**Background**

A rental firm leases production machines to electronics assemblers. It needs a benchtop cartesian soldering robot with two irons and two tables, for small cased parts with leads. Units move from customer to customer, run two shifts a day and are loaded by hand by operators with little training.

**Goals**

- The operator loads one table while the robot solders on the other. Each table takes at least 14 parts of 12 mm diameter.
- Working travel is at least 450 mm across, 250 mm front to back and 80 mm up and down.
- Each table carries 8 kg and the head 3 kg. Speed is 800 mm/s horizontally and 400 mm/s vertically.
- An iron returns to a taught point within 0.1 mm.
- Each iron gets its own solder wire, 0.6 to 1.2 mm thick, at 40 mm/s or more.
- A tip resting on a joint presses with no more than 10 N.
- Both tips are cleaned without the operator.
- Part holders come off and go back without new teaching.

**Constraints**

- 300 units a year.
- Bench space is 1,000 mm wide, 950 mm deep with everything at full travel, and 850 mm high. Mass is at most 85 kg.
- Supply is 230 V, with 700 W of rated load. Shop air at 6 bar is on hand.
- One stop button cuts power to drives and irons. The head must not drop when power fails. Electrical equipment follows IEC 60204-1.
- It works indoors, in flux fume and solder splashes.
- Technicians service it on the customer's bench with hand tools, and reach all electrics without lifting it.
- The maker is a small machine builder with a machining and sheet-metal shop. It has no foundry or moulding shop, and its fitters have no time to align axes by measurement.

---

**Two tables under one bridge**

I start with what moves. A table carries 8 kg, and I allow 4.5 kg for the table, its slide and the part holders: 12.5 kg. The head carries 3 kg and weighs about 3 kg itself, so the vertical axis holds 6 kg, or 59 N. The carriage adds about 8 kg, so 14 kg moves sideways. At 6 m/s² an axis reaches 800 mm/s in 0.8² / (2 × 6) = 53 mm, which suits a 250 mm travel. That takes 75 N for a table and 84 N for the carriage, plus friction.

One layout keeps both tables still and moves the head in all three directions. The bridge then travels too, about 26 kg, which needs 156 N, and it sweeps over the hands that load. I let each table run front to back on its own and give the head only X and Z.

The bridge could hang from one post, but the same beam held at one end sags at least sixteen times as much as one held at both. I use two posts, 640 mm apart. With 137 N at mid-span and a second moment near 3 × 10⁶ mm⁴, the 96 mm high beam sags about 0.004 mm. Its section is open at front and back, so twist will show more at the tips than sag, and must be measured.

The base is a 10 mm aluminium deck between two 25 mm wide side profiles. A steel deck of that size weighs 26 kg against 9, and would take the machine from 75 to 92 kg, over the limit.

**Speed without encoders**

A ball screw of 16 mm lead would have to turn at 3,000 rpm for 800 mm/s, where a stepper has little torque left. A toothed belt on a 20-tooth, 3 mm pitch pulley moves 60 mm a turn, so 800 rpm is enough. The 2.3 N m motor should give 1.2 N m there: 1.2 / 0.00955 = 126 N against the 75 and 84 N needed.

Each belt is drawn to 100 N a run by a jack screw. When the clamp is near the motor, almost the whole drive force comes off the short run, so the motor's 185 N from rest would slacken it. The controller must therefore hold the 6 m/s², and even then the X belt's short run keeps at most 100 − 84 = 16 N. The two runs pull 200 N on the shaft, 23 mm from the motor's face, so a 688 bearing carries its far end.

Each table has one size 15 rail with two carriages. The head has two rails 56 mm apart with four carriages, because it hangs in front of them.

Z has a short stroke and must hold weight, so here a 16 × 16 ball screw is right. At 400 mm/s it turns at 1,500 rpm. A 30 to 24 tooth belt keeps the motor at 1,200 rpm, where 0.62 N m gives 0.62 × 0.8 × 2π / 0.016 × 0.9 = 175 N. A screw this steep runs back under the head's weight, so a spring brake holds it. The brake hangs under the column's lid, round the screw's own end, and so does not depend on the Z belt.

**A head that lands on a joint**

Each iron rides on a 7 mm rail with 4 mm of float. Its spring is pressed 6 mm when fitted and has a rate near 0.3 N/mm, so it gives at most 3 N; the iron and its cradle add about 2.5 N. The head's angle and the irons' spacing are set by hand and clamped. Motors there would add mass for something that changes only with the job.

Each feeder grips the wire between a ridged and a grooved wheel, 14 mm across. The ridge cuts the wire open, so that flux escapes before it can spit. The gap is set for the wire. At 430° a second the feed is 52 mm/s.

The tips stand 84 mm apart and the two cleaners 82 mm, so both tips can dip together. An air jet blows solder off them into a stainless box with a drawer.

**Holders that go back where they were**

Fixtures are phenolic laminate, which draws little heat from a joint and does not short the leads. Each has two nest bars of eight pockets. Four screws hold it and two 5 mm dowels locate it: one in a reamed hole with about 0.01 mm of play, the other in a slot that points at the first, so that swelling laminate does not bind.

**Making 300 a year**

Long pieces are extruded 6063 sections: sides, posts, beam, beds and column, and the covers over beds and beam. The section brings slots, cable ducts and screw ports along its whole length, so machining is mostly rail seats, holes and ends. The beam's rail seats and ends are cut in one set-up, so they are true to each other. The X and Z saddles, the bearing housing and the pulleys' brackets are milled from 6061; the Y saddles are slices of a 6063 section. Most thin plates and the sheet covers are cut by laser, and folded where needed. The cleaner's box is too deep to fold as one channel, so its right wall is welded on. Rails, screws, motors, irons, heater controller and, except for the motion board, the electrics are bought.

**Wiring, assembly and service**

Power supplies, drivers, motion board, contactor and air valve stand on a floor tray that slides in grooves in the sides. It draws out at the rear on service loops once the heater's cord and the air tube are unplugged. Motor and sensor leads for the carriage rise inside the left post, the irons' cables come up outside it from the heater controller, and all of them cross in a cable chain. The stop button drops a contactor that feeds motor supply and irons, and its second contact blocks the drivers. Clear anodising insulates, so panels, deck, sides and beam each get an earth lug.

Fitters dowel the sides to the deck, then fit beds, belts and tables. The beam is built on the bench and goes in between the left and the right post. Column, feeders and head follow, then the fixtures, and the tray last. Dowels replace measured alignment between deck, sides, beds, tables, posts, beam and column. The Y belts are tightened from the front with an end plate off, the X belt through a hole in the left post.

**What holds and what does not yet**

- Loading: missed until the machine has its guard; the tables move independently and take 16 parts each.
- Travel: met, 500 × 300 mm, and 100 mm between the vertical stops.
- Payload and speed: met by calculation at 6 m/s²; motor torque at speed and the X belt's tension to be tested. If friction uses up the short run's 16 N, the belt must be drawn tighter or the acceleration lowered.
- Return within 0.1 mm: to be tested. A microstep is 60 / 6,400 = 0.009 mm, but belt stretch, friction and the sway of the head on its 12 mm rod add to it.
- Wire: met, 0.6 to 1.2 mm at 52 mm/s.
- Tip force: met at rest, under 6 N; a fast landing adds to it.
- Tip cleaning: to be tested.
- Holders without new teaching: to be tested. The dowels leave about 0.03 mm of play at the front nests, but swelling of the laminate adds to it.
- Space: met without the guard, 873 mm wide over heater controller and air regulator, about 860 mm deep from fixtures to rear cord, 765 mm high.
- Mass: met by estimate without the guard, 75 kg.
- Supply: met, 350 + 50 + 300 = 700 W of rated load; losses bring the inlet to about 3.5 A, and a low power factor to more, so its 5 A fuse is to be tested. The air regulator is rated for 10 bar.
- Stop: met in the circuit. Falling head: to be tested; the brake must hold 59 × 0.016 / 2π = 0.15 N m on the ball screw, and is rated for 0.3. On the motor it would have to hold 0.15 × 30 / 24 = 0.19 N m through the Z belt, and if that belt tore, the hot head would fall. IEC 60204-1: to be tested.
- Fume and splashes: to be tested; covers lie over the X, Y and Z rails, but the small rails at the irons are open.
- Service: all electrics are reached without lifting the machine, but the tray comes out 565 mm at the rear, beyond the 950 mm of bench depth, so I must still ask the rental firm for room and a support behind the bench. The front panel's screws need a key about 570 mm long, from the rear with the tray out. To change the Z belt the column's lid comes off, and the brake with it, so the head must be propped first.
- Assembly without measuring: met for the rails of the driven axes, by dowels and milled shoulders; the lower X rail is set from the upper one by the saddle. The ball screw's bearing housing and foot have no dowels, so they must get some, or a way to line them up from the slider.
- Two shifts a day: not shown; the life of belts, rails and moving cables is to be worked out.
- Moves between customers: open; the machine must get lifting handles, and locks for tables and carriage, which the model lacks.

Some weak spots stay open. Without encoders a lost step goes unseen until the next homing, so the controller needs a fixed homing interval. The Z brake is open while the robot runs, so if the Z belt tears then, the hot head falls until the brake's current is cut; the guard must keep hands from under it. The tables have no brakes, so after a stop one can coast into its rubber bumpers with 4 J, and the guard must stay locked until it stands. One rail under a 196 mm wide fixture twists when a hand leans on the edge. Fixtures pass the cleaners with only 2 mm to spare; what twist and swelling leave of that I have yet to calculate. Both irons come down together, so at the three outermost pockets of a nest bar the idle tip dips between two other parts, 8 mm from the centre of the nearer one and under 2 mm from its side; the pockets' pitch or the irons' spacing must change. Changing the head's angle or the irons' spacing means teaching again. With a table fully forward, its rear nests are still only 19 mm in front of the irons' line. There is no guard round the tables, and that I cannot leave to each site. Before release the machine must get its own interlocked guard, which keeps hands from the irons and from moving tables, yet lets one table be loaded while the robot solders on the other; its fit within the bench space and the 85 kg is to be worked out. The model does not have this guard yet.

design.py (build123d, millimetres) builds the pieces and their assembly, and ends with product, the parts list, where each made piece names the folder of its shop programs. Its other words: bodies: what moves as one, the first standing still; joins: how the copies of a body hold; joints: a tree, each at 0 in the pose drawn; stops: copies that meet at the end of a range; couples: gears, screws, belts and cables; springs: their two ends; cables: drawn only; order: each copy with the way it comes from, and how far; show: about six seconds of the product at work; carries: the load of its use; yearly: how many are made in a year; spec: the ratings, loads, sizes and flows of such a product; drives: what moves each axis; tools: tool points with their payload. Part 1 of 5:

FILE: design.py
"""Benchtop soldering robot: a gantry with two irons and two wire feeders over two tables."""

import math

from build123d import *


# ---------------------------------------------------------------- screws and holes
PITCH = {2: 0.4, 3: 0.5, 4: 0.7, 5: 0.8, 6: 1, 8: 1.25}
CLEARANCE = {2: 2.4, 3: 3.4, 4: 4.5, 5: 5.5, 6: 6.6, 8: 9}
COUNTERBORE = {2: 4.3, 3: 6.2, 4: 7.5, 5: 9.5, 6: 11, 8: 14}
CAP_HEAD = {2: (3.8, 1.5), 3: (5.5, 2.5), 4: (7, 3), 5: (8.5, 4), 6: (10, 5), 8: (13, 6)}  # diameter, key
BUTTON_HEAD = {3: (5.7, 1.65, 2), 4: (7.6, 2.2, 2.5), 5: (9.5, 2.75, 3)}  # diameter, height, key
SUNK_HEAD = {3: (6.72, 2), 4: (8.96, 2.5), 5: (11.2, 3)}  # diameter, key
NUT = {3: (5.5, 2.4, 1.8), 4: (7, 3.2, 2.2), 5: (8, 4.7, 2.5), 8: (13, 6.8, 4)}  # across flats, height, height of the thin nut
WASHER = {4: (4.3, 9, 0.8)}  # bore, outside, thickness
CLINCH = {3: (4.2, 6.3, 1.5), 4: (5.4, 7.9, 2)}  # self-clinching nuts: hole, body, height
WAYS = {"+x": (0, 90, 0), "-x": (0, -90, 0), "+y": (-90, 0, 0), "-y": (90, 0, 0), "+z": (0, 0, 0), "-z": (180, 0, 0)}
LEAD_IN = 0.5
PIN_TIGHT, PIN_SLIP = 0.01, 0.02  # a dowel m6 is pressed into H7, and the piece that it locates is reamed F7
PIN_SLOT_PLAY, PIN_SLOT_TRAVEL = 0.04, 1  # of two dowels far apart, the second stands in a slot that points at the first
CUT = Mode.SUBTRACT


def both(half):
    return (-half, half)


def grid(us, vs):
    return [(u, v) for u in us for v in vs]


def row(count, pitch, middle=0):
    return [middle + (k - (count - 1) / 2) * pitch for k in range(count)]


def seats(way, level, points):
    """Places on a face that looks along way and lies at level; a point gives the other two coordinates, in the order x, y, z."""
    k = "xyz".index(way[1])
    return [Location((*p[:k], level, *p[k:]), WAYS[way]) for p in points]


def end_seats(axis, half, points):
    return seats("-" + axis, -half, points) + seats("+" + axis, half, points)


def sunk(places, depth):
    return [place * Pos(0, 0, -depth) for place in places]


def on(frames, places):
    return [frame * place for frame in frames for place in places]


# ---------------------------------------------------------------- base
BASE_W, BASE_L = 640, 565
BASE_Z, DECK_Z, DECK_T = 32, 140, 10  # underside of the front profile, top of the deck
SIDE_T, SIDE_WALL, LEDGE_W, LEDGE_T = 25, 3, 14, 4
SIDE_IN, DECK_UNDER = BASE_W / 2 - SIDE_T, DECK_Z - DECK_T
SIDE_Z, SIDE_SOLE, TRAY_GROOVE, TRAY_PLAY = 25, 9.5, 5, 0.5  # the sides stand on the feet, and the floor tray slides in their grooves
SLOT_Z, SLOT_LIP, SLOT_DEEP = (52, 114), 4.5, 12.8  # T-slots of size 8 in the outer faces
SIDE_PORTS = grid(both(301.5), SLOT_Z)
DUCT_Z, DUCT_D = 83, 20  # cable way from the base into the left post
DECK_SCREWS = grid(both(288), row(4, 160, BASE_L / 2))  # from below
DECK_PINS = grid(both(288), (120, 445))
SEAM_W, SEAM_DEEP = 1.5, 0.5  # the seam along the deck's middle
FRONT_FLAT, NOSE_Y, NOSE_TOP, NOSE_BOTTOM, FACE_Y = -18, -52, 119, 73, -38
FRONT_WALL, CAP_T, BULKHEAD_T = 3, 2, 6
FRONT_OUTLINE = [(0, DECK_Z), (FRONT_FLAT, DECK_Z), (NOSE_Y, NOSE_TOP), (NOSE_Y, NOSE_BOTTOM), (FACE_Y, NOSE_BOTTOM), (FACE_Y, BASE_Z), (0, BASE_Z)]
FRONT_PORTS = {(-14.5, 134): 225, (-46, 79): 45, (-32, 38): 45}  # screw ports, and the way that each opens
FRONT_SCREWS = grid((-260, -80, 80, 260), [124])
SLOPE = math.degrees(math.atan2(DECK_Z - NOSE_TOP, FRONT_FLAT - NOSE_Y))
BUTTON_PITCH, BUTTON_X, CONTROL_Z, PANEL_HOLE = 38, 176, 53, 16.2
SLOPE_BUTTONS = [Location((x, (FRONT_FLAT + NOSE_Y) / 2, (DECK_Z + NOSE_TOP) / 2), (SLOPE, 0, 0)) for x in (-161, *row(3, BUTTON_PITCH, BUTTON_X))]
*FACE_BUTTONS, STOP_SEAT = seats("-y", FACE_Y, grid(row(3, BUTTON_PITCH, BUTTON_X), [CONTROL_Z]))
SOCKET_X, SOCKET_CUT, ROCKER_CUT = -252, (19.5, 11), (22, 19.2)
ROCKER_SEAT, SOCKET_SEAT = seats("-y", FACE_Y, [(0, CONTROL_Z), (SOCKET_X, CONTROL_Z)])
SOCKET_SCREWS = seats("+z", 0, grid(both(12.5), [0]))  # D-sub shell size E: screws 25 apart
TRAY_T, TRAY_W, TRAY_Y, TRAY_LIP = 2, 2 * (SIDE_IN + TRAY_GROOVE - TRAY_PLAY), (0.5, BASE_L), 20
TRAY_SCREWS = grid((-255, 20, 255), [41])  # the rear panel is screwed to the tray's lip, and draws it out
FEET, FOOT_D, FOOT_STUD = grid(both(307), (50, 515)), 30, 10
REAR_T = 2  # the rear panel and all that it carries
REAR_SCREWS = grid((-220, -60, 80, 250), [DECK_Z - DECK_T / 2])
FAN_AT, FAN_PITCH, INLET_AT, INLET_CUT = (20, 81), 50, (-240, 85), (27.5, 32)  # 60 mm fan; IEC C14 inlet with fuse
FAN_SCREWS = grid(row(2, FAN_PITCH, FAN_AT[0]), row(2, FAN_PITCH, FAN_AT[1]))
INLET_SCREWS = grid(row(2, 40, INLET_AT[0]), [INLET_AT[1]])
GROMMETS, GROMMET_HOLE = [(-190, 110), (255, 75)], 14

# ---------------------------------------------------------------- electrics on the floor tray, in three lanes that pass the Y motors as it is drawn out
MOTOR_SUPPLY = dict(at=Location((-230, 130, BASE_Z), -90), size=(215, 115, 30), holes=grid(both(75), both(25)), m=4, ends=9)
LOGIC_SUPPLY = dict(at=Location((-230, 305, BASE_Z), -90), size=(99, 82, 30), holes=grid(both(37), both(31)), m=3, ends=5)
DRIVER_X, DRIVER_Y, DRIVER_SIZE, DRIVER_HOLES = row(6, 41, 19), 350, (34, 118, 76), grid([0], both(55))
DRIVERS = [Pos(x, DRIVER_Y, BASE_Z) for x in DRIVER_X]  # Z, feed 1, feed 2, Y1, Y2, X
BOARD_AT, BOARD_SIZE, BOARD_T, STANDOFF_H = (19, 130), (180, 110), 1.6, 10
BOARD_HOLES = grid(both(85), both(50)) + [(0, 50), (0, -50)]
PLUGS = {"supply": (-80, 0), "pendant": (-68, -41), "stop": (5, -41), "Y1": (20, -41), "Y2": (32, -41), "X": (44, -41), "carriage": (63, -41), "relay": (80, 28), "fan": (80, 14), "valve": (80, 2)}
DRIVER_PLUGS, BUTTON_PLUGS = grid(row(6, 22), [41]), grid(row(6, 9, -30), [-41])
BOARD = Pos(*BOARD_AT, BASE_Z + STANDOFF_H)
RELAY, CHOPPER, FILTER, TERMINALS, VALVE = [Pos(x, y, BASE_Z) for x, y in ((-65, 235), (85, 235), (-225, 490), (-215, 410), (215, 450))]
RELAY_HOLES, FILTER_HOLES, TERMINAL_HOLES, VALVE_HOLES = grid(both(30), [0]), grid(both(33), [0]), grid([0], both(26)), grid(both(17.5), [9])
CHOPPER_HOLES = grid(both(41), [0])
FOOT_PLATE, LUG_T = 3, 0.8
EARTH_STUDS = [Pos(-170, 470, BASE_Z), Location((-70, BASE_L, 60), WAYS["-y"])]  # tray, rear panel
EARTH_SCREWS = [Location((-30, -BULKHEAD_T, FRONT_SCREWS[0][1]), WAYS["+y"]), Location((-225, 440, DECK_UNDER), WAYS["-z"])]  # front panel, deck
EARTH_SCREWS += [Location((-SIDE_IN, 470, 100), WAYS["+x"]), Location((SIDE_IN, 470, 100), WAYS["-x"])]  # the two sides

# ---------------------------------------------------------------- belt axes: y along the travel, z up from the floor of the channel
MOTOR_PITCH, MOTOR_PILOT, MOTOR_FLANGE = 47.14, 38.1, 5  # NEMA 23
MOTOR_HOLES = grid(both(MOTOR_PITCH / 2), both(MOTOR_PITCH / 2))
BELT_PITCH, BELT_W, BELT_Z, PULLEY_TEETH = 3, 15, 9.7, 20  # HTD 3M
BELT_BACK, BELT_LAND, BELT_TOOTH = 0.8, 0.38, 1.15  # from the pitch line
PULLEY_R = PULLEY_TEETH * BELT_PITCH / (2 * math.pi)
PULLEY_HUB, PULLEY_FLANGE, PULLEY_PLAY, IDLER_H, IDLER_SLEEVE = 7.5, 1.2, 1.3, 19.4, 10
PULLEY_BELT = PULLEY_HUB + PULLEY_FLANGE + PULLEY_PLAY / 2  # from a hub's end to the belt's edge
MOTOR_Z, SHAFT_D, SHAFT_L, PULLEY_HOLE = -13, 8, 37, 25  # the motor's face; its shaft runs through the pulley into a bearing
OUTER_BEARING = (SHAFT_D, 10.6, 16, 5)  # 688: bore, inner ring, outside, width
BRACKET_W, BRACKET_FOOT, BRACKET_H, BRACKET_SINK, BRACKET_SCREWS = 23, (13, 29), 25.5, 4.2, grid(both(6), [23])
BRACKET_SEAT, BRACKET_BORE = OUTER_BEARING[2] + 0.02, 14  # bearing 688, F7, bonded
FORK_W, FORK_Y, FORK_Z, FORK_BACK, FORK_PLAY, FORK_TRAVEL = 22, (-21, 8), (-3, 24), 9, 0.1, 2  # the idler's fork, which a jack screw draws 2 either way
JACK_GAP, ANCHOR_L, ANCHOR_H = 5, 13, 18
IDLER_PIN = [Pos(0, 0, FORK_Z[1])]
JACK_Y = FORK_Y[0] - JACK_GAP  # the face of the wall that the jack screw pulls on
ANCHOR_SCREWS = grid(both(6.5), [JACK_Y - ANCHOR_L / 2])
FORK_POCKET = (both(FORK_W / 2 + FORK_PLAY), (FORK_Y[0] - 4.6, FORK_Y[1] + FORK_TRAVEL + 3), 2.6)
RAIL_15 = dict(w=15, h=10, waist=12.6, pitch=40, hole=3.5, head=6, sink=4.5, top=16, gap=4, wide=32, long=42.1, steel=26.7, along=20, across=25, m=3, deep=4)
RAIL_7 = dict(w=7, h=4.8, waist=5.8, pitch=15, hole=2.4, head=4.2, sink=2.3, top=8, gap=1.5, wide=17, long=22.5, steel=13.5, along=8, across=12, m=2, deep=2.5)
PAD_H, PAD_W, SADDLE_T, SADDLE_L, BLOCK_Y, SCREW_SINK = 2, 17, 6, 110, both(39.5), 3.2
DATUM_X, DATUM_H = (RAIL_15["w"] / 2, 10), 2  # the milled shoulder that a rail is pushed against
SADDLE_Z = PAD_H + RAIL_15["top"]
BUMPER_W, BUMPER_L, BUMPER_NECK, BUMPER_ROOT, BUMPER_DEEP = 30, 12, 6, 10, 9  # in the saddles' ends: 4 J squeeze one by 4.2 mm, or two by 3
BUMPER_ENDS = [Location((0, end, SADDLE_Z), turn) for end, turn in zip(both(SADDLE_L / 2), (180, 0))]
OVERRUN = 3  # from the end of the working travel to the stop
CLAMP_L, CLAMP_X, CLAMP_Z, VANE_T = 36, (-17, 0.75), 0.6, 1.5
CLAMP_SCREWS = grid((-13.8, -4), both(13))
BELT_SLIT = (-PULLEY_R - BELT_BACK - 0.06, -PULLEY_R + BELT_LAND + 0.06)
PROBE_X, PROBE_Y, PROBE_D, PROBE_PITCH, PROBE_L = -8, 16, 8, 1, 30  # a proximity switch in the floor senses the belt clamp
PROBE_HOLE, PROBE_POCKET, PROBE_SINK = 8.5, 19, 5  # it is held between its two nuts; the front one lies in a pocket that takes a socket
SENSOR_HOLES, SENSOR_BASE = grid([0], (7, 13.5)), 3
WIRE_HOLE, Z_WIRE = 7, Pos(0, -12)  # from the Z home switch
BUFFER_D, BUFFER_SHORT, BUFFER_TALL, BUFFER_STUD = 10, 8, 15, 4.5


def rail_holes(rail, length, middle=0):
    return row(int((length - 8) // rail["pitch"]) + 1, rail["pitch"], middle)


def block_holes(rail, across, along):
    return [(x, y) for a in across for b in along for x in row(2, rail["across"], a) for y in row(2, rail["along"], b)]


# ---------------------------------------------------------------- Y beds and tables
BED_X, BED_W, BED_FLOOR, BED_WALL, BED_H, END_T = 154, 85, 3, 8, 12.5, 4
COVER_W, COVER_H, COVER_T, COVER_LIP = 102, 31, 3, 18.5
BED_PORTS, COVER_PORTS = grid(both(38.5), [8.5]), grid(both(46.8), [22.5])
Y_RAIL_X, Y_BELT_X, Y_IDLER, Y_MOTOR = -12, 19, 50, 528
Y_ENDS, Y_AT = (100, 400), (309, 321)  # the saddle's middle at the ends of its working travel, and where the two saddles stand
Y_RAIL_L, Y_RAIL_MID = 438, sum(Y_ENDS) / 2
Y_LIMITS = (Y_ENDS[0] - OVERRUN, Y_ENDS[1] + OVERRUN)
STOP_L, STOP_H, STOP_SINK, STOP_SCREWS = 25, 22, 5.2, grid([0], both(6))
Y_STOPS = [Pos(Y_RAIL_X, end + out, BED_FLOOR + PAD_H) for end, out in zip(Y_LIMITS, both(SADDLE_L / 2 + BUMPER_L + STOP_L / 2))]
BED_SCREWS, BED_PINS = grid((-27.5, 24), row(4, 125, 267.5)), grid([-27.5], (110, 520))
BLOCK_LAND, LAND_H, Y_NOTCH = (-29, 21), 0.5, -26  # the saddle's milled land; where its notch for the idler ends
RISER_X, RISER_H = (53, 65), 37
TABLE_SIZE, TABLE_T, TABLE_Y, TABLE_PITCH = (170, 370), 8, -60, 40  # M4 holes on a 40 grid
TABLE_SCREWS = grid(both(sum(RISER_X) / 2), both(42))
TABLE_PINS = grid(both(sum(RISER_X) / 2), [0])
BEDS = [Pos(x, 0, DECK_Z) for x in both(BED_X)]
Y_DRIVE = Pos(Y_BELT_X, 0, BED_FLOOR)
Y_DRIVES = on(BEDS, [Y_DRIVE])
Y_SADDLES = [bed * Pos(0, y, 0) for bed, y in zip(BEDS, Y_AT)]
Y_PROBE = Pos(PROBE_X, Y_ENDS[1] + PROBE_Y)

# ---------------------------------------------------------------- fixtures: origin on the table, in the middle of the front edge
FIXTURE_W, FIXTURE_L, FIXTURE_T, FIXTURE_OUT, FIXTURE_Y = 196, 450, 8, 12, -337  # set outward, to pass the cleaners
FIXTURES = [saddle * Pos(out, FIXTURE_Y, RISER_H + TABLE_T) for saddle, out in zip(Y_SADDLES, both(FIXTURE_OUT))]
FIXTURE_ROWS = [TABLE_Y + k * TABLE_PITCH - FIXTURE_Y for k in (-1, 2)]  # behind the shelf, where a key reaches them
FIXTURE_PINS = grid([0], (-220, 40))  # on the table's middle line
PILLAR_W, PILLAR_H, PILLAR_NOSE, PILLAR_STEP, PILLAR_SINK = 26, 32, 23, 20, 14.5
PILLAR_SCREWS, PILLAR_TAPS = grid(both(7.5), [-12]), grid(both(7.5), [13])
SHELF_W, SHELF_L, SHELF_T = 184, 206, 10
SHELF_SCREWS = grid(both((FIXTURE_W - PILLAR_W) / 2 - PILLAR_TAPS[1][0]), (PILLAR_TAPS[0][1], SHELF_L - PILLAR_TAPS[0][1]))
PILLARS = [Location((x, PILLAR_NOSE + y, FIXTURE_T), (0, 0, turn)) for x in both((FIXTURE_W - PILLAR_W) / 2) for y, turn in ((0, 0), (SHELF_L, 180))]
STATIONS = [Pos(0, PILLAR_NOSE, FIXTURE_T + PILLAR_H), Pos(0, 254, FIXTURE_T)]  # the front one on the shelf, the rear one on the plate
WALL_T, WALL_H, SIDE_WALL_L, FRONT_WALL_L = 8, 30, 120, 150
SIDE_WALLS = [Location((x, SIDE_WALL_L / 2, 0), (0, 0, 90)) for x in both((SHELF_W - WALL_T) / 2)]
FRONT_WALL_AT = Pos(0, WALL_T / 2, 0)
WALL_HOLES = grid(both(28), [0])
NEST_Y, NEST_DEEP, SEAT_T, NEST_W, NEST_STEP, NEST_TOP, NEST_H, NEST_PITCH = 164, 44, 10, 178, 11, 156, 20, 19
NEST_AT = Pos(0, NEST_Y, SEAT_T)
NEST_GROOVES = row(4, 41)
SEAT_HOLES, NEST_HOLES = grid(both(NEST_GROOVES[-1]), [NEST_Y]), grid(both(84), [-14])
NEST_PINS, INSERT_HOLE, INSERT_L = grid(both(84), [14]), 5.5, 8
STATION_SCREWS = [(p.position.X, p.position.Y) for p in on([*SIDE_WALLS, FRONT_WALL_AT], seats("+z", 0, WALL_HOLES))] + SEAT_HOLES

# ---------------------------------------------------------------- gantry
POST_T, POST_D, POST_Y, POST_TOP, POST_CAP_T, POST_IN, POST_OUT, POST_END = 25, 90, 405, 609, 3, 4, 5, 5
POST_BOLTS, POST_PINS = grid(both(30), SLOT_Z), grid(both(30), [DUCT_Z])
POST_PORTS = grid([POST_T / 2], both(15.5))
POSTS = [Pos(x, POST_Y, 0) for x in both(BASE_W / 2)]
BEAM_Y, BEAM_Z, BEAM_H, WEB_T, BEAM_BACK, BEAM_LIP, BEAM_CHANNEL = 385, 564, 96, 9, 65, 17, 58
BEAM = Location(Plane((0, BEAM_Y, BEAM_Z), x_dir=(0, 0, -1), z_dir=(0, -1, 0)))
BEAM_PORTS, BEAM_PINS = grid(both(38.5), (-18, -54)), grid(both(38.5), [-9.5])
BEAM_EARTH = seats("-z", -WEB_T, [(-12, -225)])[0]
BEAM_DUCT = (-265, -36)  # where the cables rise into the chain
X_RAILS, X_RAIL_L, X_MOTOR, X_END, X_AT = both(28), 638, 289, 250, 10
X_IDLER = -BASE_W / 2 - JACK_Y  # its jack screw pulls on the left post
X_NOTCH, NOTCH_W, NOTCH_R = 19.5, 24, 5.2  # a saddle passes its idler and the pulley's bracket
X_SADDLE = BEAM * Pos(0, X_AT, 0)
X_PROBE = Pos(-PROBE_X, -X_END - PROBE_Y)
X_RISER, X_RISER_L, X_RISER_Z = (40, 52), 52, 35
X_RISER_SCREWS, X_RISER_PINS = grid(both(46), both(20)), grid(both(46), [-12])
HOOD_H, HOOD_L, HOOD_T, HOOD_Z = 76, 686, 6, 25  # the beam's front cover
HOOD_SCREWS = grid(both(15), both(336))
CHAIN_Y, CHAIN_W, CHAIN_H, CHAIN_WALL, CHAIN_PITCH, CHAIN_BEND = 433, 32, 18, 2.5, 24, 6  # links in the half turn
CHAIN_R = CHAIN_PITCH / 2 / math.sin(math.pi / CHAIN_BEND / 2)
CHAIN_Z = BEAM_Z + BEAM_H / 2 + CHAIN_H / 2
CHAIN_START, CHAIN_TAIL, CHAIN_TURN, CHAIN_TOP = -246, 5, 162, 6  # fixed end, links that never lift, where the bend begins, links above
CHAIN_SCREWS = (6, 16)  # from each end

# ---------------------------------------------------------------- Z column: origin at the foot of the housing's back
COLUMN_Z = 425
COLUMN = Pos(X_AT, BEAM_Y - X_RISER_Z, COLUMN_Z)
COLUMN_W, COLUMN_D, COLUMN_WALL, COLUMN_H, FOOT_T, LID_T, LID_D = 80, 58, 4, 340, 12, 8, 66
COLUMN_PORTS = grid(both(33), (-7, -52))
COLUMN_SCREWS, COLUMN_PINS = [[(y, BEAM_Z - COLUMN_Z - x) for x, y in points] for points in (X_RISER_SCREWS, X_RISER_PINS)]
FACIA_W, FACIA_T, FACIA_SCREWS = 67, 4, grid(both(13), (FOOT_T / 2, COLUMN_H - LID_T / 2))
Z_RAIL_L, Z_RAIL_MID, Z_RANGE = 192, 151, (-64, 36)  # inside the column
SCREW_Y, SCREW_D, SCREW_LEAD, SCREW_TOP = -41, 16, 16, 299
BALL_NUT = dict(d=32, long=28, flange=53, flat=38, t=10, holes=[(21 * math.cos(math.radians(a)), 21 * math.sin(math.radians(a))) for a in (30, 150, 210, 330)])
FIXED_BEARING, LOOSE_BEARING = (12, 17.1, 28, 8), (10, 15.1, 26, 8)  # 6001 and 6000: bore, inner ring, outside, width
BEARING_PROUD, BEARING_FLOAT = 0.3, 1  # the top pair stands proud of its housing, so that the retainer clamps it; the foot bearing has room to slide
HOUSING_Z, HOUSING_W = (251, 271), 57
HOUSING_SCREWS, RETAINER_SCREWS, RETAINER_T = grid(both(20), [261]), grid(both(20), [SCREW_Y + 3]), 3
Z_BUFFERS = [(21.5, SCREW_Y), (18, SCREW_Y - 10)]
Z_SENSOR_AT = (-30, 235)
Z_TEETH, Z_BELT_TEETH, Z_BELT_W, Z_CENTRES, Z_PULLEY_Z = (24, 30), 79, 9, 77.95, 279  # screw, motor
BELT_WINDOW = ((-25, 19), (286, 300))  # wider on the left, where the brake's lead passes the belt
BRAKE_D, BRAKE_ROOM, BRAKE_H, BRAKE_BORE, BRAKE_HUB_Z = 46, 18, 28, 8, (306, 324)  # hangs under the lid and holds the ball screw's end
BRAKE_HOLES = [(0, 18), *grid(both(15.6), [-9])]
BACK_X, BACK_Z, BACK_T = (-127, 111), (213, 304), 6  # the dark plate behind the column
BACK_SCREWS = grid(both(20), [225])
MOUNT_W, MOUNT_Y, MOUNT_Z = 100, (BACK_T, 99), (273, 281)
MOUNT_SCREWS, BOX_SCREWS = grid(both(45), [sum(MOUNT_Z) / 2]), grid((22, 55), [sum(MOUNT_Z) / 2])
BOX_T, BOX_BOTTOM = 1.2, 215
Z_MOTOR_SEAT = Pos(0, SCREW_Y + Z_CENTRES, MOUNT_Z[0])
HEAD_TERMINALS = Pos(-39, 58, MOUNT_Z[1])
MOUNT_DUCT, MOUNT_NOTCH = (-18, 84), (28, 66)  # the chain's bend lies in the notch at the right end of X
BUNDLE_D, BUNDLE_CLIP = 10, Location(Plane((3, 75, MOUNT_Z[0]), x_dir=(0, 1, 0), z_dir=(0, 0, -1)))  # keeps the leads that go right clear of the chain
CLIP_D, CLIP_W, CLIP_T = 5, 10, 1.2  # P-clips for the irons' cables
CLIPS = [Location(Plane((side * COLUMN_W / 2, -18, 203), x_dir=(0, 0, -1), z_dir=(side, 0, 0))) for side in both(1)]

# ---------------------------------------------------------------- Z slider: origin on the column's back, level with the slider's middle
SLIDER_Z = 193
SLIDER = COLUMN * Pos(0, 0, SLIDER_Z)
SLIDER_W, SLIDER_H, SLIDER_T, SLIDER_Y = 94, 98, 8, -72
SLIDER_SCREWS = grid(both(41), both(43))
NUT_BODY_W, NUT_BODY_Z, WING_Y, Z_BLOCKS = 48, (-92, 14), (-65, -59), (-48, -5)
Z_BLOCK_Y = -COLUMN_WALL - SADDLE_Z
Z_BLOCK_SINK = 16.2
GRIP_W, GRIP_Z, GRIP_D, GRIP_SINK, GRIP_SLIT = 92, (-30, 28), 27, 18, 1.5  # the fixing screws bear behind the slit
GRIP_SCREWS, PINCH_SCREWS, PINCH_SINK = grid(both(40), (-18, 15.5)), grid([13], row(3, 19, -1)), 5.5
ROD_D, ROD_L, ROD_Y = 12, 192, SLIDER_Y - SLIDER_T - GRIP_D / 2
CIRCLIP_T, CIRCLIP_GROOVE, CIRCLIP_SLOT, CIRCLIP_ROOM, CIRCLIP_DEEP = 1, 11.5, 1.1, 21, 3.6  # DIN 471 12 x 1: the head hangs on it while R is set

# ---------------------------------------------------------------- head: origin on the rod's axis, level with the crossbar's top
COLLAR_Z, COLLAR_W, COLLAR_Y, COLLAR_SCREW = (8, 23), 25, (-15, 9.5), (-10.5, 15.5)
HEAD = SLIDER * Pos(0, ROD_Y, GRIP_Z[1] - ROD_L - COLLAR_Z[0])
BAR_L, BAR_Y, BAR_H, BAR_HOLE_Z, BAR_RAIL_Z, BAR_RAIL_L = 172, (-6.5, -0.5), 41, -13, -34, 170
BAR_SCREWS = grid(row(3, 15), [BAR_HOLE_Z])
CHEEK_T, CHEEK_Y, CHEEK_SCREWS = 6, (-19, 1), grid([sum(BAR_Y) / 2], (-21, -36))
LOCK_ROD_D, LOCK_ROD_AT = 5, (-11.5, -3.5)
SWIVEL_END = 35

# ---------------------------------------------------------------- iron holders: origin on the iron's axis, level with the crossbar's top
IRON_X, IRON_Y = (-48.5, 35.5), -56.5
IRONS = [HEAD * Pos(x, IRON_Y, 0) for x in IRON_X]
CARRIER_W, CARRIER_Y, CARRIER_Z, CARRIER_SINK = 28, (35, 42), (-85, 3), 3
CARRIER_SCREWS = [(x, z) for z, x in block_holes(RAIL_7, [BAR_RAIL_Z], [0])]
LOCK_SCREWS = grid(both(9), [LOCK_ROD_AT[0] - IRON_Y])
FLOAT_RAIL_L, FLOAT_RAIL_Z, FLOAT_BLOCK_Z, FLOAT = 45, -57.5, -63, 4  # the sprung slide
FLOAT_STOPS = grid(both(9), [-78.5])
CRADLE_W, CRADLE_Y, CRADLE_Z, CRADLE_SINK, SEAT_TOP = 30, (9, 27), (-102, -48), 8, -83
SPRING_Y, SPRING_Z, SPRING_D, SPRING_WIRE, SPRING_FREE, SPRING_SEAT = 20, (-51, -15), 9, 0.7, 42, 3
HANDLE_D, STRAP_H, STRAP_D, STRAP_GAP, TIP_Z = 14, 11, 10, 0.5, -184
HANDLE_Z = (CRADLE_Z[0], -9)
STRAP_SCREWS = grid(both(11), [SEAT_TOP - STRAP_H / 2])
ARC_R, ARC_T, ARC_BORE, ARC_SLOT_R, ARC_SWING, ARC_SCREWS = 21, 3, 20, 15.5, 35, grid(both(10), [17])  # the iron's heater lifts out through the bore
STEM_L, STEM_TOP = 80, -76
YOKE_W, YOKE_T, YOKE_Z, YOKE_CHEEK, YOKE_BRIDGE = 28, 10, (-171, -145), 5, 8
SWIVEL_D, SWIVEL_Z, NOZZLE_ANGLE = 10, -166, 41  # the nozzle aims at the iron's point, from 10 mm off
NOZZLE_D, NOZZLE_L, NOZZLE_AHEAD = 4, 38, 14
TUBE_D, COLLET_FLATS, COLLET_L, COLLET_SOCKET = 2.5, 7, 18, 7  # grips the guide tube on the nozzle's tail
SWIVEL_PLAY = 0.15  # the swivel lies on the yoke's left cheek, and the other screw springs the yoke shut on it
SWIVEL = Location((-SWIVEL_PLAY / 2, -ARC_SLOT_R, SWIVEL_Z), (NOZZLE_ANGLE, 0, 0))

# ---------------------------------------------------------------- feeders: origin on the plate's front, where the wire passes between the wheels
FEEDER_X, FEEDER_Y, FEEDER_Z = (-102, 86), -65, 163
FEEDERS = [COLUMN * Pos(x, FEEDER_Y, FEEDER_Z) for x in FEEDER_X]
FEEDER_W, FEEDER_T, FEEDER_BOTTOM, SPINDLE_Z, SPINDLE_L = 54, 5, -27, 132, 100
SPACER_SCREWS, SPACER_W, SPACER_H = grid(both(20), [79]), 50, 16
GEAR_MODULE, GEAR_TEETH, GEAR_W, GEAR_BORE, GEAR_BACKLASH = 0.7, 20, 4, 8, 0.07
WHEEL_D, WHEEL_Y, WHEEL_L, WIRE_Y = GEAR_MODULE * GEAR_TEETH, -5.3, 13.5, -17
WHEEL_X, WIRE_PLANE = WHEEL_D / 2, WHEEL_Y - WIRE_Y
RIDGE_FOOT, RIDGE_CREST, GROOVE_D, GROOVE_DEEP = 1.2, 0.3, 1.5, 0.5  # a gap of 0.5, set from 0.35 to 0.9 for wire of 0.6 to 1.2
WHEEL_HUB, WHEEL_BORE, WHEEL_SET = 11, 5, 6.8
FEED_MOTOR_HOLES = grid(row(2, 31, -WHEEL_X), both(15.5))  # NEMA 17
FRAME_D, FRAME_TOP, FRAME_RIGHT, FRAME_FLOOR = 30, 50, 21, -19.5
FRAME_SCREWS = [(-18, 40), (18, 40), (22.5, -22.5)]
PINCH_T, AXLE_THREAD, PINCH_X, PINCH_H, PINCH_LOCKS, KNOB_AT = 5, 4, (0, 20), 24, grid([15.5], both(8)), (-14, 0)
AXLE_L, PINCH_PLAY = 14, 0.08  # the pinch wheel fills its axle's shoulder, so that its groove stays under the ridge
PINCH_ENDS = row(2, AXLE_L - PINCH_PLAY, WHEEL_Y + PINCH_T + AXLE_L / 2)
RIM_Z = (2 * WIRE_PLANE - PINCH_ENDS[1], PINCH_ENDS[1])
LID_SHEET, LID_SCREW, WINDOW = 1.5, [(-4, 46)], (30, 13)
JAM_SIZE, JAM_SCREWS, OUTLET_L = ((-27, 4), (-20, 0), (53, 73)), grid([-4.5], (59, 68)), 37
OUTLET_GAP, OUTLET_BORE = 4.5, 1.6  # the outlet's snout takes the wire close under the wheels

# ---------------------------------------------------------------- tip cleaners: origin on the deck, in the middle of the front edge
CLEANERS = [Pos(x, 133, DECK_Z) for x in both(41)]
CLEANER_W, CLEANER_L, CLEANER_H, CLEANER_T, CLEANER_LOW, CLEANER_MOUTH = 50, 184, 78, 1, 36, 77
CLEANER_SCREWS = grid(both(13), [CLEANER_L + 11])
DRAWER_W, DRAWER_L, DRAWER_H = 43, 190, 12  # home against the rear wall, it leaves 16 mm for a finger before the jet bar
DRAWER_Y = CLEANER_L - 2 * CLEANER_T - DRAWER_L
JET_BAR_Y, JET_BAR_Z, JET_POST_X, JET_ROD_D, JET_ROD_L, JET_Z, KNUCKLE_STEP = (7, 17), (19, 31), -12, 4, 46, 60, 6
JET_Y = sum(JET_BAR_Y) / 2
JET_TILT, JET_AHEAD = 10, 18
KNUCKLES = [Pos(JET_POST_X, JET_Y, JET_Z), Location((6, JET_Y + KNUCKLE_STEP, JET_Z), (JET_TILT - 90, -90, 0))]
JET = KNUCKLES[1] * Location((JET_AHEAD, KNUCKLE_STEP, 0), WAYS["-x"])
UNION_D, UNION_L, UNION_SOCKET = 9, 28, 13
PAD_SIZE, PAD_Y = (DRAWER_W - 5, 90, 14), 125
BRANCH = Pos(0, 230, DECK_Z)

# ---------------------------------------------------------------- heater controller and air regulator
HEATER_SIZE, HEATER_FRONT, HEATER_BRACKET_T = (98, 175, 305), 3, 6
HEATER = Pos(-BASE_W / 2 - POST_T - HEATER_BRACKET_T - HEATER_SIZE[0] / 2, 300, 170)
HEATER_CHANNELS = (82, 223)  # height of each row of keys
HEATER_POST_SCREWS, HEATER_SCREWS = grid(row(2, 60, POST_Y), (260, 410)), grid((345, 461), (270, 400))
HEATER_TAPS = seats("+x", HEATER_SIZE[0] / 2, [(y - HEATER.position.Y, z - HEATER.position.Z) for y, z in HEATER_SCREWS])
REGULATOR_OUT, REGULATOR_Z, REGULATOR_BODY, REGULATOR_NECK, ANGLE_T = 28, 154, 32, 24, 3
REGULATOR = Pos(BASE_W / 2 + POST_T + REGULATOR_OUT, POST_Y, REGULATOR_Z)
REGULATOR_SCREWS = grid(both(7), [-4])
BOWL_THREAD, G_QUARTER = 26, 13.16  # M26 x 1.5; G1/4 ports
ELBOW_SEATS = [Location((0, -REGULATOR_BODY / 2, 0), (90, 0, 0)), Location((0, REGULATOR_BODY / 2, 0), (-90, 0, 180))]


# ================================================================ features
def block(xs, ys, zs, mode=Mode.ADD):
    with Locations((sum(xs) / 2, sum(ys) / 2, sum(zs) / 2)):
        Box(abs(xs[1] - xs[0]), abs(ys[1] - ys[0]), abs(zs[1] - zs[0]), mode=mode)


def patch(us, vs, r=0, mode=Mode.ADD):
    """A rectangle in a sketch, with corners of radius r."""
    size = (abs(us[1] - us[0]), abs(vs[1] - vs[0]))
    with Locations((sum(us) / 2, sum(vs) / 2)):
        RectangleRounded(*size, r, mode=mode) if r else Rectangle(*size, mode=mode)


def discs(points, d, mode=CUT):
    with Locations(*points):
        Circle(d / 2, mode=mode)


def port(point, m, angle, reach):
    """A screw port of a profile: the tap's core size, open toward angle."""
    core = m - PITCH[m]
    with Locations(Location(point, angle)):
        Circle(core / 2, mode=CUT)
        Rectangle(reach, core / 2, align=(Align.MIN, Align.CENTER), mode=CUT)


def stud(places, d, height):
    with Locations(*places):
        Cylinder(d / 2, height, align=(Align.CENTER, Align.CENTER, Align.MIN))


def drill(places, d, depth):
    with Locations(*places):
        Cylinder(d / 2, depth, align=(Align.CENTER, Align.CENTER, Align.MAX), mode=CUT)


def cone(places, d, angle):
    with Locations(*places):
        Cone(0, d / 2, d / 2 / math.tan(math.radians(angle / 2)), align=(Align.CENTER, Align.CENTER, Align.MAX), mode=CUT)


def seat_bore(places, d, depth):
    """A bore that something fits, with a lead-in."""
    drill(places, d, depth)
    with Locations(*places):
        Cone(d / 2, d / 2 + LEAD_IN, LEAD_IN, align=(Align.CENTER, Align.CENTER, Align.MAX), mode=CUT)


def clear(places, m, depth):
    drill(places, CLEARANCE[m], depth)


def tap(places, m, depth):
    """A thread that runs through, or into a screw port."""
    drill(places, m, depth)


def blind_tap(places, m, depth, spare=3):
    """A thread whose core hole goes some pitches deeper."""
    core, bottom = m - PITCH[m], depth + spare * PITCH[m]
    drill(places, m, depth)
    drill(places, core, bottom)
    cone(sunk(places, bottom), core, 140)


def blind_ream(places, d, depth):
    """A dowel's hole, whose drilled end is a little deeper."""
    drill(places, d, depth)
    drill(places, d - 0.2, depth + 0.5)
    cone(sunk(places, depth + 0.5), d - 0.2, 140)


def rail_pad(x, floor, up=1, datum=True):
    """In a profile's sketch: the milled seat of a rail at x, and its shoulder."""
    patch((x - PAD_W / 2, x + (DATUM_X[1] if datum else PAD_W / 2)), (floor - up, floor + up * PAD_H))
    if datum:
        patch([x + edge for edge in DATUM_X], (floor, floor + up * (PAD_H + DATUM_H)))


def keyhole(places):
    """Through a saddle's end, for a bumper's root."""
    with BuildSketch(*places) as holes:
        patch(both(BUMPER_NECK / 2), (-BUMPER_DEEP, 1))
        discs([(0, -BUMPER_DEEP)], BUMPER_ROOT, Mode.ADD)
    extrude(holes.sketch, amount=SADDLE_T, dir=(0, 0, 1), mode=CUT)


def counterbore(places, m, sink, depth):
    drill(places, COUNTERBORE[m], sink)
    clear(places, m, depth)


def countersink(places, m, depth):
    cone(places, SUNK_HEAD[m][0], 90)
    clear(places, m, depth)


def slot(places, width, travel, depth, angle=90):
    with BuildSketch(*places) as holes:
        SlotCenterToCenter(travel, width, rotation=angle)
    for face, place in zip(holes.sketch.faces(), places):
        extrude(face, amount=depth, dir=-Plane(place).z_dir, mode=CUT)


def hole_and_slot(places, d, depth, angle=90, hole=drill):
    """For two dowels in a row at this angle to x: the hole locates the piece, and the slot only keeps it from turning."""
    hole(places[:1], d + PIN_SLIP, depth)
    slot(places[1:], d + PIN_SLOT_PLAY, PIN_SLOT_TRAVEL, depth, angle)


def turned(outline, mode=Mode.ADD):
    """A round body about z, from its (radius, z) outline."""
    with BuildSketch(Plane.XZ) as half:
        Polygon(*outline, align=None)
    revolve(half.sketch, Axis.Z, mode=mode)


def hexagon(flats, z, height, mode=Mode.ADD):
    with BuildSketch(Plane.XY.offset(z)) as section:
        RegularPolygon(flats / 2, 6, major_radius=False)
    extrude(section.sketch, amount=height, mode=mode)


def flange(middle, out, up, length, height, t):
    """A bend of inner radius t and its leg. middle: on the sheet's outer face, where the bend begins; height: over that face."""
    along = Vector(out).cross(Vector(up))
    with BuildSketch(Plane(middle, x_dir=out, z_dir=along)) as section:
        with Locations((0, 2 * t)):
            Circle(2 * t)
            Circle(t, mode=CUT)
        patch((0, 2 * t), (0, 2 * t), mode=Mode.INTERSECT)
        patch((t, 2 * t), (2 * t, height))
    extrude(section.sketch, amount=length / 2, both=True)


def near(edges, *points):
    """The edges whose middles lie nearest to the points."""
    return [min(edges, key=lambda edge: (edge.center() - Vector(point)).length) for point in points]


# ================================================================ base
def make_right_side():
    outer, inner = BASE_W / 2, SIDE_IN
    with BuildPart() as side:
        with BuildSketch(Plane.XZ):
            patch((inner, outer), (SIDE_Z, DECK_Z), 0.8)
            patch((inner, inner + TRAY_GROOVE), (BASE_Z - TRAY_T, BASE_Z + TRAY_PLAY), mode=CUT)
            patch((inner - LEDGE_W, inner + 1), (DECK_UNDER - LEDGE_T, DECK_UNDER))
            for z in SLOT_Z:
                patch((outer - SLOT_LIP, outer), row(2, 8.2, z), mode=CUT)
                patch((outer - SLOT_DEEP, outer - SLOT_LIP), row(2, 15, z), mode=CUT)
                port((SIDE_PORTS[-1][0], z), 5, 180, 8)
            for zs in ((SIDE_Z + SIDE_SOLE, SLOT_Z[0] - 10.5), (SLOT_Z[0] + 10.5, SLOT_Z[1] - 10.5), (SLOT_Z[1] + 10.5, DECK_Z - 9)):
                patch((inner + SIDE_WALL, outer - SIDE_WALL), zs, 1.5, CUT)
            patch(row(2, 6, outer - SIDE_T / 2), (DECK_Z - 2, DECK_Z), mode=CUT)  # the T-slot beside the deck
            patch(row(2, 11, outer - SIDE_T / 2), (DECK_Z - 6, DECK_Z - 2), mode=CUT)
        extrude(amount=-BASE_L)
        tap(seats("-y", 0, SIDE_PORTS[2:]) + seats("+y", BASE_L, SIDE_PORTS[2:]), 5, 12)
        tap(seats("-z", SIDE_Z, FEET[2:]), 8, SIDE_SOLE)
        tap(EARTH_SCREWS[3:], 4, SIDE_WALL)
        clear(seats("-z", DECK_UNDER - LEDGE_T, [p for p in DECK_SCREWS if p[0] > 0]), 4, LEDGE_T)
        hole_and_slot(seats("+z", DECK_UNDER, DECK_PINS[2:]), 4, LEDGE_T)
        drill(on(POSTS[1:], seats("+x", 0, POST_PINS)), 6, SIDE_T)
    return side.part


def make_left_side():
    with BuildPart() as side:
        add(make_right_side())
        mirror(about=Plane.YZ, mode=Mode.REPLACE)
        drill(seats("-x", -BASE_W / 2, [(POST_Y, DUCT_Z)]), DUCT_D, SIDE_T)
    return side.part


Y_STOP_SCREWS = on(Y_STOPS, seats("+z", 0, STOP_SCREWS))
Y_DRIVE_SCREWS = on([Pos(0, Y_MOTOR)], seats("+z", 0, BRACKET_SCREWS)) + on([Pos(0, Y_IDLER)], seats("+z", 0, ANCHOR_SCREWS))


def make_deck():
    under_beds = sunk(Y_DRIVES, BED_FLOOR)
    with BuildPart() as deck:
        block(both(SIDE_IN - 0.2), (0, BASE_L), (DECK_UNDER, DECK_Z))
        block(both(SEAM_W / 2), (0, BASE_L), (DECK_Z - SEAM_DEEP, DECK_Z), CUT)
        blind_tap(seats("-z", DECK_UNDER, DECK_SCREWS) + EARTH_SCREWS[1:2], 4, 7.1, 1.7)
        blind_ream(seats("-z", DECK_UNDER, DECK_PINS), 4, 7)
        blind_tap(seats("+y", BASE_L, REAR_SCREWS), 4, 10)
        tap(on(BEDS, seats("+z", 0, BED_SCREWS)) + on(CLEANERS, seats("+z", 0, CLEANER_SCREWS)), 4, DECK_T)
        drill(on(BEDS, seats("+z", 0, BED_PINS)), 4, DECK_T)
        tap(sunk(on(BEDS, Y_STOP_SCREWS), BED_FLOOR + PAD_H), 5, DECK_T)
        seat_bore(on(under_beds, seats("-z", -DECK_T, [(0, Y_MOTOR)])), MOTOR_PILOT + 0.1, DECK_T)
        tap(on(under_beds, on([Pos(0, Y_MOTOR)], seats("+z", 0, MOTOR_HOLES))), 5, DECK_T)
        tap(on(under_beds, Y_DRIVE_SCREWS), 4, DECK_T)
        drill(on(under_beds, [Y_PROBE]), PROBE_POCKET, PROBE_SINK - BED_FLOOR)
        drill(on(under_beds, [Y_PROBE]), PROBE_HOLE, DECK_T)
        drill([BRANCH], 12.5, DECK_T)
    return deck.part


def make_bulkhead():
    with BuildPart() as plate:
        with BuildSketch(Plane.XZ):
            patch(both(BASE_W / 2 - 3), (BASE_Z + 7, DECK_Z - FRONT_WALL - 0.5), 2)
            for xs in ((-280, -110), (-90, 90), (110, 280)):
                patch(xs, (BASE_Z + 14, 112), 6, CUT)
            patch(row(2, 14, EARTH_SCREWS[0].position.X), (100, 131), 5, CUT)  # room for the front panel's earth lug
            discs(SIDE_PORTS, CLEARANCE[5])
            discs(FRONT_SCREWS, CLEARANCE[4])
        extrude(amount=BULKHEAD_T)
    return plate.part


def make_front_panel():
    half = BASE_W / 2 - CAP_T
    with BuildPart() as panel:
        with BuildSketch(Plane.YZ) as section:
            outline = Polygon(*FRONT_OUTLINE[::-1], align=None)
            add(offset(outline, -FRONT_WALL, kind=Kind.INTERSECTION, mode=Mode.PRIVATE), mode=CUT)
            patch((-FRONT_WALL, 0), (BASE_Z + FRONT_WALL, DECK_Z - FRONT_WALL), mode=CUT)
            patch((-BULKHEAD_T - 5, -BULKHEAD_T), (119, DECK_Z - 1))  # the rib that is screwed to the bulkhead
            discs(FRONT_PORTS, 7.5, Mode.ADD)
            for point, angle in FRONT_PORTS.items():
                port(point, 3, angle, 4)
            fillet(near(section.vertices(), *FRONT_OUTLINE[1:4], FRONT_OUTLINE[5]), 1.5)
        extrude(amount=half, both=True)
        tap(seats("+x", half, FRONT_PORTS) + seats("-x", -half, FRONT_PORTS), 3, 10)
        tap(seats("+y", -BULKHEAD_T, FRONT_SCREWS) + EARTH_SCREWS[:1], 4, 5)
        tap(on([SOCKET_SEAT], SOCKET_SCREWS), 3, FRONT_WALL)
        drill([*SLOPE_BUTTONS, *FACE_BUTTONS, STOP_SEAT], PANEL_HOLE, FRONT_WALL)
        for seat, size in ((ROCKER_SEAT, ROCKER_CUT), (SOCKET_SEAT, SOCKET_CUT)):
            with BuildSketch(seat):
                RectangleRounded(*size, 2.2)
            extrude(amount=-FRONT_WALL, mode=CUT)
    return panel.part


def make_front_cap():
    with BuildPart() as cap:
        with BuildSketch(Plane.YZ) as outline:
            Polygon(*FRONT_OUTLINE[::-1], align=None)
            fillet(near(outline.vertices(), *FRONT_OUTLINE[1:4], FRONT_OUTLINE[5]), 1.5)
            discs(FRONT_PORTS, CLEARANCE[3])
        extrude(amount=CAP_T / 2, both=True)
    return cap.part


def supply_screws(supply):
    return on([supply["at"]], seats("+z", 0, supply["holes"]))


TRAY_NUTS = {4: on(DRIVERS, seats("+z", 0, DRIVER_HOLES)) + on([RELAY], seats("+z", 0, RELAY_HOLES)) + on([FILTER], seats("+z", 0, FILTER_HOLES))
             + on([CHOPPER], seats("+z", 0, CHOPPER_HOLES)),
             3: on([TERMINALS], seats("+z", 0, TERMINAL_HOLES)) + on([VALVE], seats("+z", 0, VALVE_HOLES))}
STANDOFFS = on([BOARD], seats("+z", -STANDOFF_H, BOARD_HOLES))
LIP_NUTS = seats("-y", BASE_L - TRAY_T, TRAY_SCREWS)


def make_floor_tray():  # a drawer: it comes out at the rear with all its electrics
    under, bends = BASE_Z - TRAY_T, (TRAY_Y[0] + 2 * TRAY_T, TRAY_Y[1] - 2 * TRAY_T)
    with BuildPart() as tray:
        with BuildSketch(Plane.XY.offset(under)):
            patch(both(TRAY_W / 2), (bends[0] + 6, bends[1] - 6), 3)
            patch(both(SIDE_IN - 3), bends)
            with Locations(*grid(row(14, 14, 130), [40])):  # air inlet
                SlotOverall(44, 5, rotation=90, mode=CUT)
        extrude(amount=TRAY_T)
        for bend, out in zip(bends, both(1)):
            flange((0, bend, under), (0, out, 0), (0, 0, 1), 2 * (SIDE_IN - 3), TRAY_LIP, TRAY_T)
        for supply in (MOTOR_SUPPLY, LOGIC_SUPPLY):
            clear(supply_screws(supply), supply["m"], TRAY_T)
        drill(TRAY_NUTS[4] + LIP_NUTS, CLINCH[4][0], TRAY_T)
        drill(TRAY_NUTS[3] + STANDOFFS, CLINCH[3][0], TRAY_T)
        drill(EARTH_STUDS[:1], 4, TRAY_T)  # for a clinch stud
    return tray.part


def make_rear_panel():
    with BuildPart() as panel:
        with BuildSketch(Plane.XZ.offset(-BASE_L)):
            patch(both(BASE_W / 2), (SIDE_Z, DECK_Z), 2)
            discs(SIDE_PORTS, CLEARANCE[5])
            discs(REAR_SCREWS + FAN_SCREWS + TRAY_SCREWS, CLEARANCE[4])
            discs(GROMMETS, GROMMET_HOLE)
            with Locations(INLET_AT):
                RectangleRounded(*INLET_CUT, 2, mode=CUT)
            for rise in row(7, 7.5):  # the fan's grille
                with Locations((FAN_AT[0], FAN_AT[1] + rise)):
                    SlotOverall(round(2 * math.sqrt(27**2 - rise**2)), 4.5, mode=CUT)
        extrude(amount=-REAR_T)
        drill(seats("-y", BASE_L, INLET_SCREWS), CLINCH[3][0], REAR_T)
        drill(EARTH_STUDS[1:], 4, REAR_T)  # for a clinch stud
    return panel.part


def make_motion_board():
    with BuildPart() as board:
        with BuildSketch():
            RectangleRounded(*BOARD_SIZE, 3)
            discs(BOARD_HOLES, 3.2)
        extrude(amount=BOARD_T)
    return board.part


# ================================================================ Y beds and tables
BED_ENDS = list(zip((0, BASE_L), row(2, Y_RAIL_L, Y_RAIL_MID)))

def make_y_bed():
    with BuildPart() as bed:
        with BuildSketch(Plane.XZ.offset(-END_T)):
            patch(both(BED_W / 2), (0, BED_H), 0.8)
            patch(both(BED_W / 2 - BED_WALL), (BED_FLOOR, BED_H + 2), 1, CUT)
            rail_pad(Y_RAIL_X, BED_FLOOR)
            for point in BED_PORTS:
                port(point, 4, 90, 5)
        extrude(amount=2 * END_T - BASE_L)
        for ys in BED_ENDS:  # the shoulder ends with the rail, and the stops stand on the seat
            block([Y_RAIL_X + x for x in DATUM_X], ys, (BED_FLOOR + PAD_H, BED_H), CUT)
        tap(seats("-y", END_T, BED_PORTS) + seats("+y", BASE_L - END_T, BED_PORTS), 4, 10)
        tap(seats("+z", BED_FLOOR + PAD_H, grid([Y_RAIL_X], rail_holes(RAIL_15, Y_RAIL_L, Y_RAIL_MID))), 3, BED_FLOOR + PAD_H)
        clear(Y_STOP_SCREWS, 5, BED_FLOOR + PAD_H)
        clear(seats("+z", BED_FLOOR, BED_SCREWS) + on([Y_DRIVE], Y_DRIVE_SCREWS), 4, BED_FLOOR)
        hole_and_slot(seats("+z", BED_FLOOR, BED_PINS), 4, BED_FLOOR)
        drill([Y_DRIVE * Y_PROBE], PROBE_POCKET, BED_FLOOR)
        drill([Y_DRIVE * Pos(0, Y_MOTOR)], PULLEY_HOLE, BED_FLOOR)
        with BuildSketch(Y_DRIVE * Pos(0, Y_IDLER)):  # guides the idler's fork
            patch(*FORK_POCKET)
        extrude(amount=-BED_FLOOR, mode=CUT)
    return bed.part


def make_y_cover():
    with BuildPart() as cover:
        with BuildSketch(Plane.XZ.offset(-END_T)) as section:
            patch(both(COVER_W / 2), (COVER_LIP, COVER_H))
            fillet(section.vertices().group_by(Axis.Y)[-1], 3)
            patch(both(COVER_W / 2 - 8.5), (COVER_LIP - 2, COVER_H - COVER_T), 1, CUT)
            patch(row(2, BRACKET_W + 2, Y_BELT_X), (COVER_LIP, BED_FLOOR + BRACKET_H + 0.5), 0.4, CUT)  # over the pulley's bracket
            for point in COVER_PORTS:
                port(point, 4, 270, 5)
        extrude(amount=2 * END_T - BASE_L)
        tap(seats("-y", END_T, COVER_PORTS) + seats("+y", BASE_L - END_T, COVER_PORTS), 4, 10)
    return cover.part


def make_y_end_plate():
    with BuildPart() as plate:
        with BuildSketch(Plane.XZ) as outline:
            patch(both(COVER_W / 2), (0, COVER_H))
            fillet(outline.vertices().group_by(Axis.Y)[-1], 3)
            discs(BED_PORTS + COVER_PORTS, CLEARANCE[4])
        extrude(amount=END_T / 2, both=True)
    return plate.part


Y_SADDLE_TOP = BED_FLOOR + SADDLE_Z + SADDLE_T
Y_BLOCK_SCREWS = seats("+z", Y_SADDLE_TOP, block_holes(RAIL_15, [Y_RAIL_X], BLOCK_Y))
Y_CLAMP_SCREWS = on([Y_DRIVE], seats("+z", SADDLE_Z + SADDLE_T, CLAMP_SCREWS))
Y_BUMPERS, X_BUMPERS = on([Pos(Y_RAIL_X, 0, BED_FLOOR)], BUMPER_ENDS), on([Pos(x, 0) for x in X_RAILS], BUMPER_ENDS)


def make_y_saddle():  # it dips under the cover's lips
    wing = (BED_H + 1, COVER_LIP - 1)
    with BuildPart() as saddle:
        with BuildSketch(Plane.XZ) as section:
            patch(both(RISER_X[1]), (wing[0], RISER_H), 1)
            patch(both(RISER_X[0]), (wing[1], RISER_H + 2), 1, CUT)
            patch(both(41), (wing[0], Y_SADDLE_TOP), 1)
            patch(both(35), (0, Y_SADDLE_TOP - SADDLE_T + LAND_H), 1, CUT)
            patch(BLOCK_LAND, (Y_SADDLE_TOP - SADDLE_T, Y_SADDLE_TOP))
        extrude(amount=SADDLE_L / 2, both=True)
        with BuildSketch(Plane.XY.offset(Y_SADDLE_TOP)):
            patch(row(2, NOTCH_W, Y_BELT_X), (-SADDLE_L, Y_NOTCH), NOTCH_R)
        extrude(amount=-SADDLE_T, mode=CUT)
        keyhole(Y_BUMPERS)
        blind_ream(seats("+z", RISER_H, TABLE_PINS), 5, 9)
        counterbore(Y_BLOCK_SCREWS + Y_CLAMP_SCREWS, 3, SCREW_SINK, SADDLE_T)
        blind_tap(seats("+z", RISER_H, TABLE_SCREWS), 5, 12)
    return saddle.part


def make_table():
    with BuildPart() as table:
        with BuildSketch(Plane.XY.offset(RISER_H)):
            with Locations((0, TABLE_Y)):
                RectangleRounded(*TABLE_SIZE, 5)
        extrude(amount=TABLE_T)
        tap(seats("+z", RISER_H + TABLE_T, grid(row(4, TABLE_PITCH), row(9, TABLE_PITCH, TABLE_Y))), 4, TABLE_T)
        counterbore(seats("+z", RISER_H + TABLE_T, TABLE_SCREWS), 5, 5.2, TABLE_T)
        hole_and_slot(seats("+z", RISER_H + TABLE_T, TABLE_PINS), 5, TABLE_T, 0)
        drill(seats("+z", RISER_H + TABLE_T, FIXTURE_PINS), 5, TABLE_T)
    return table.part
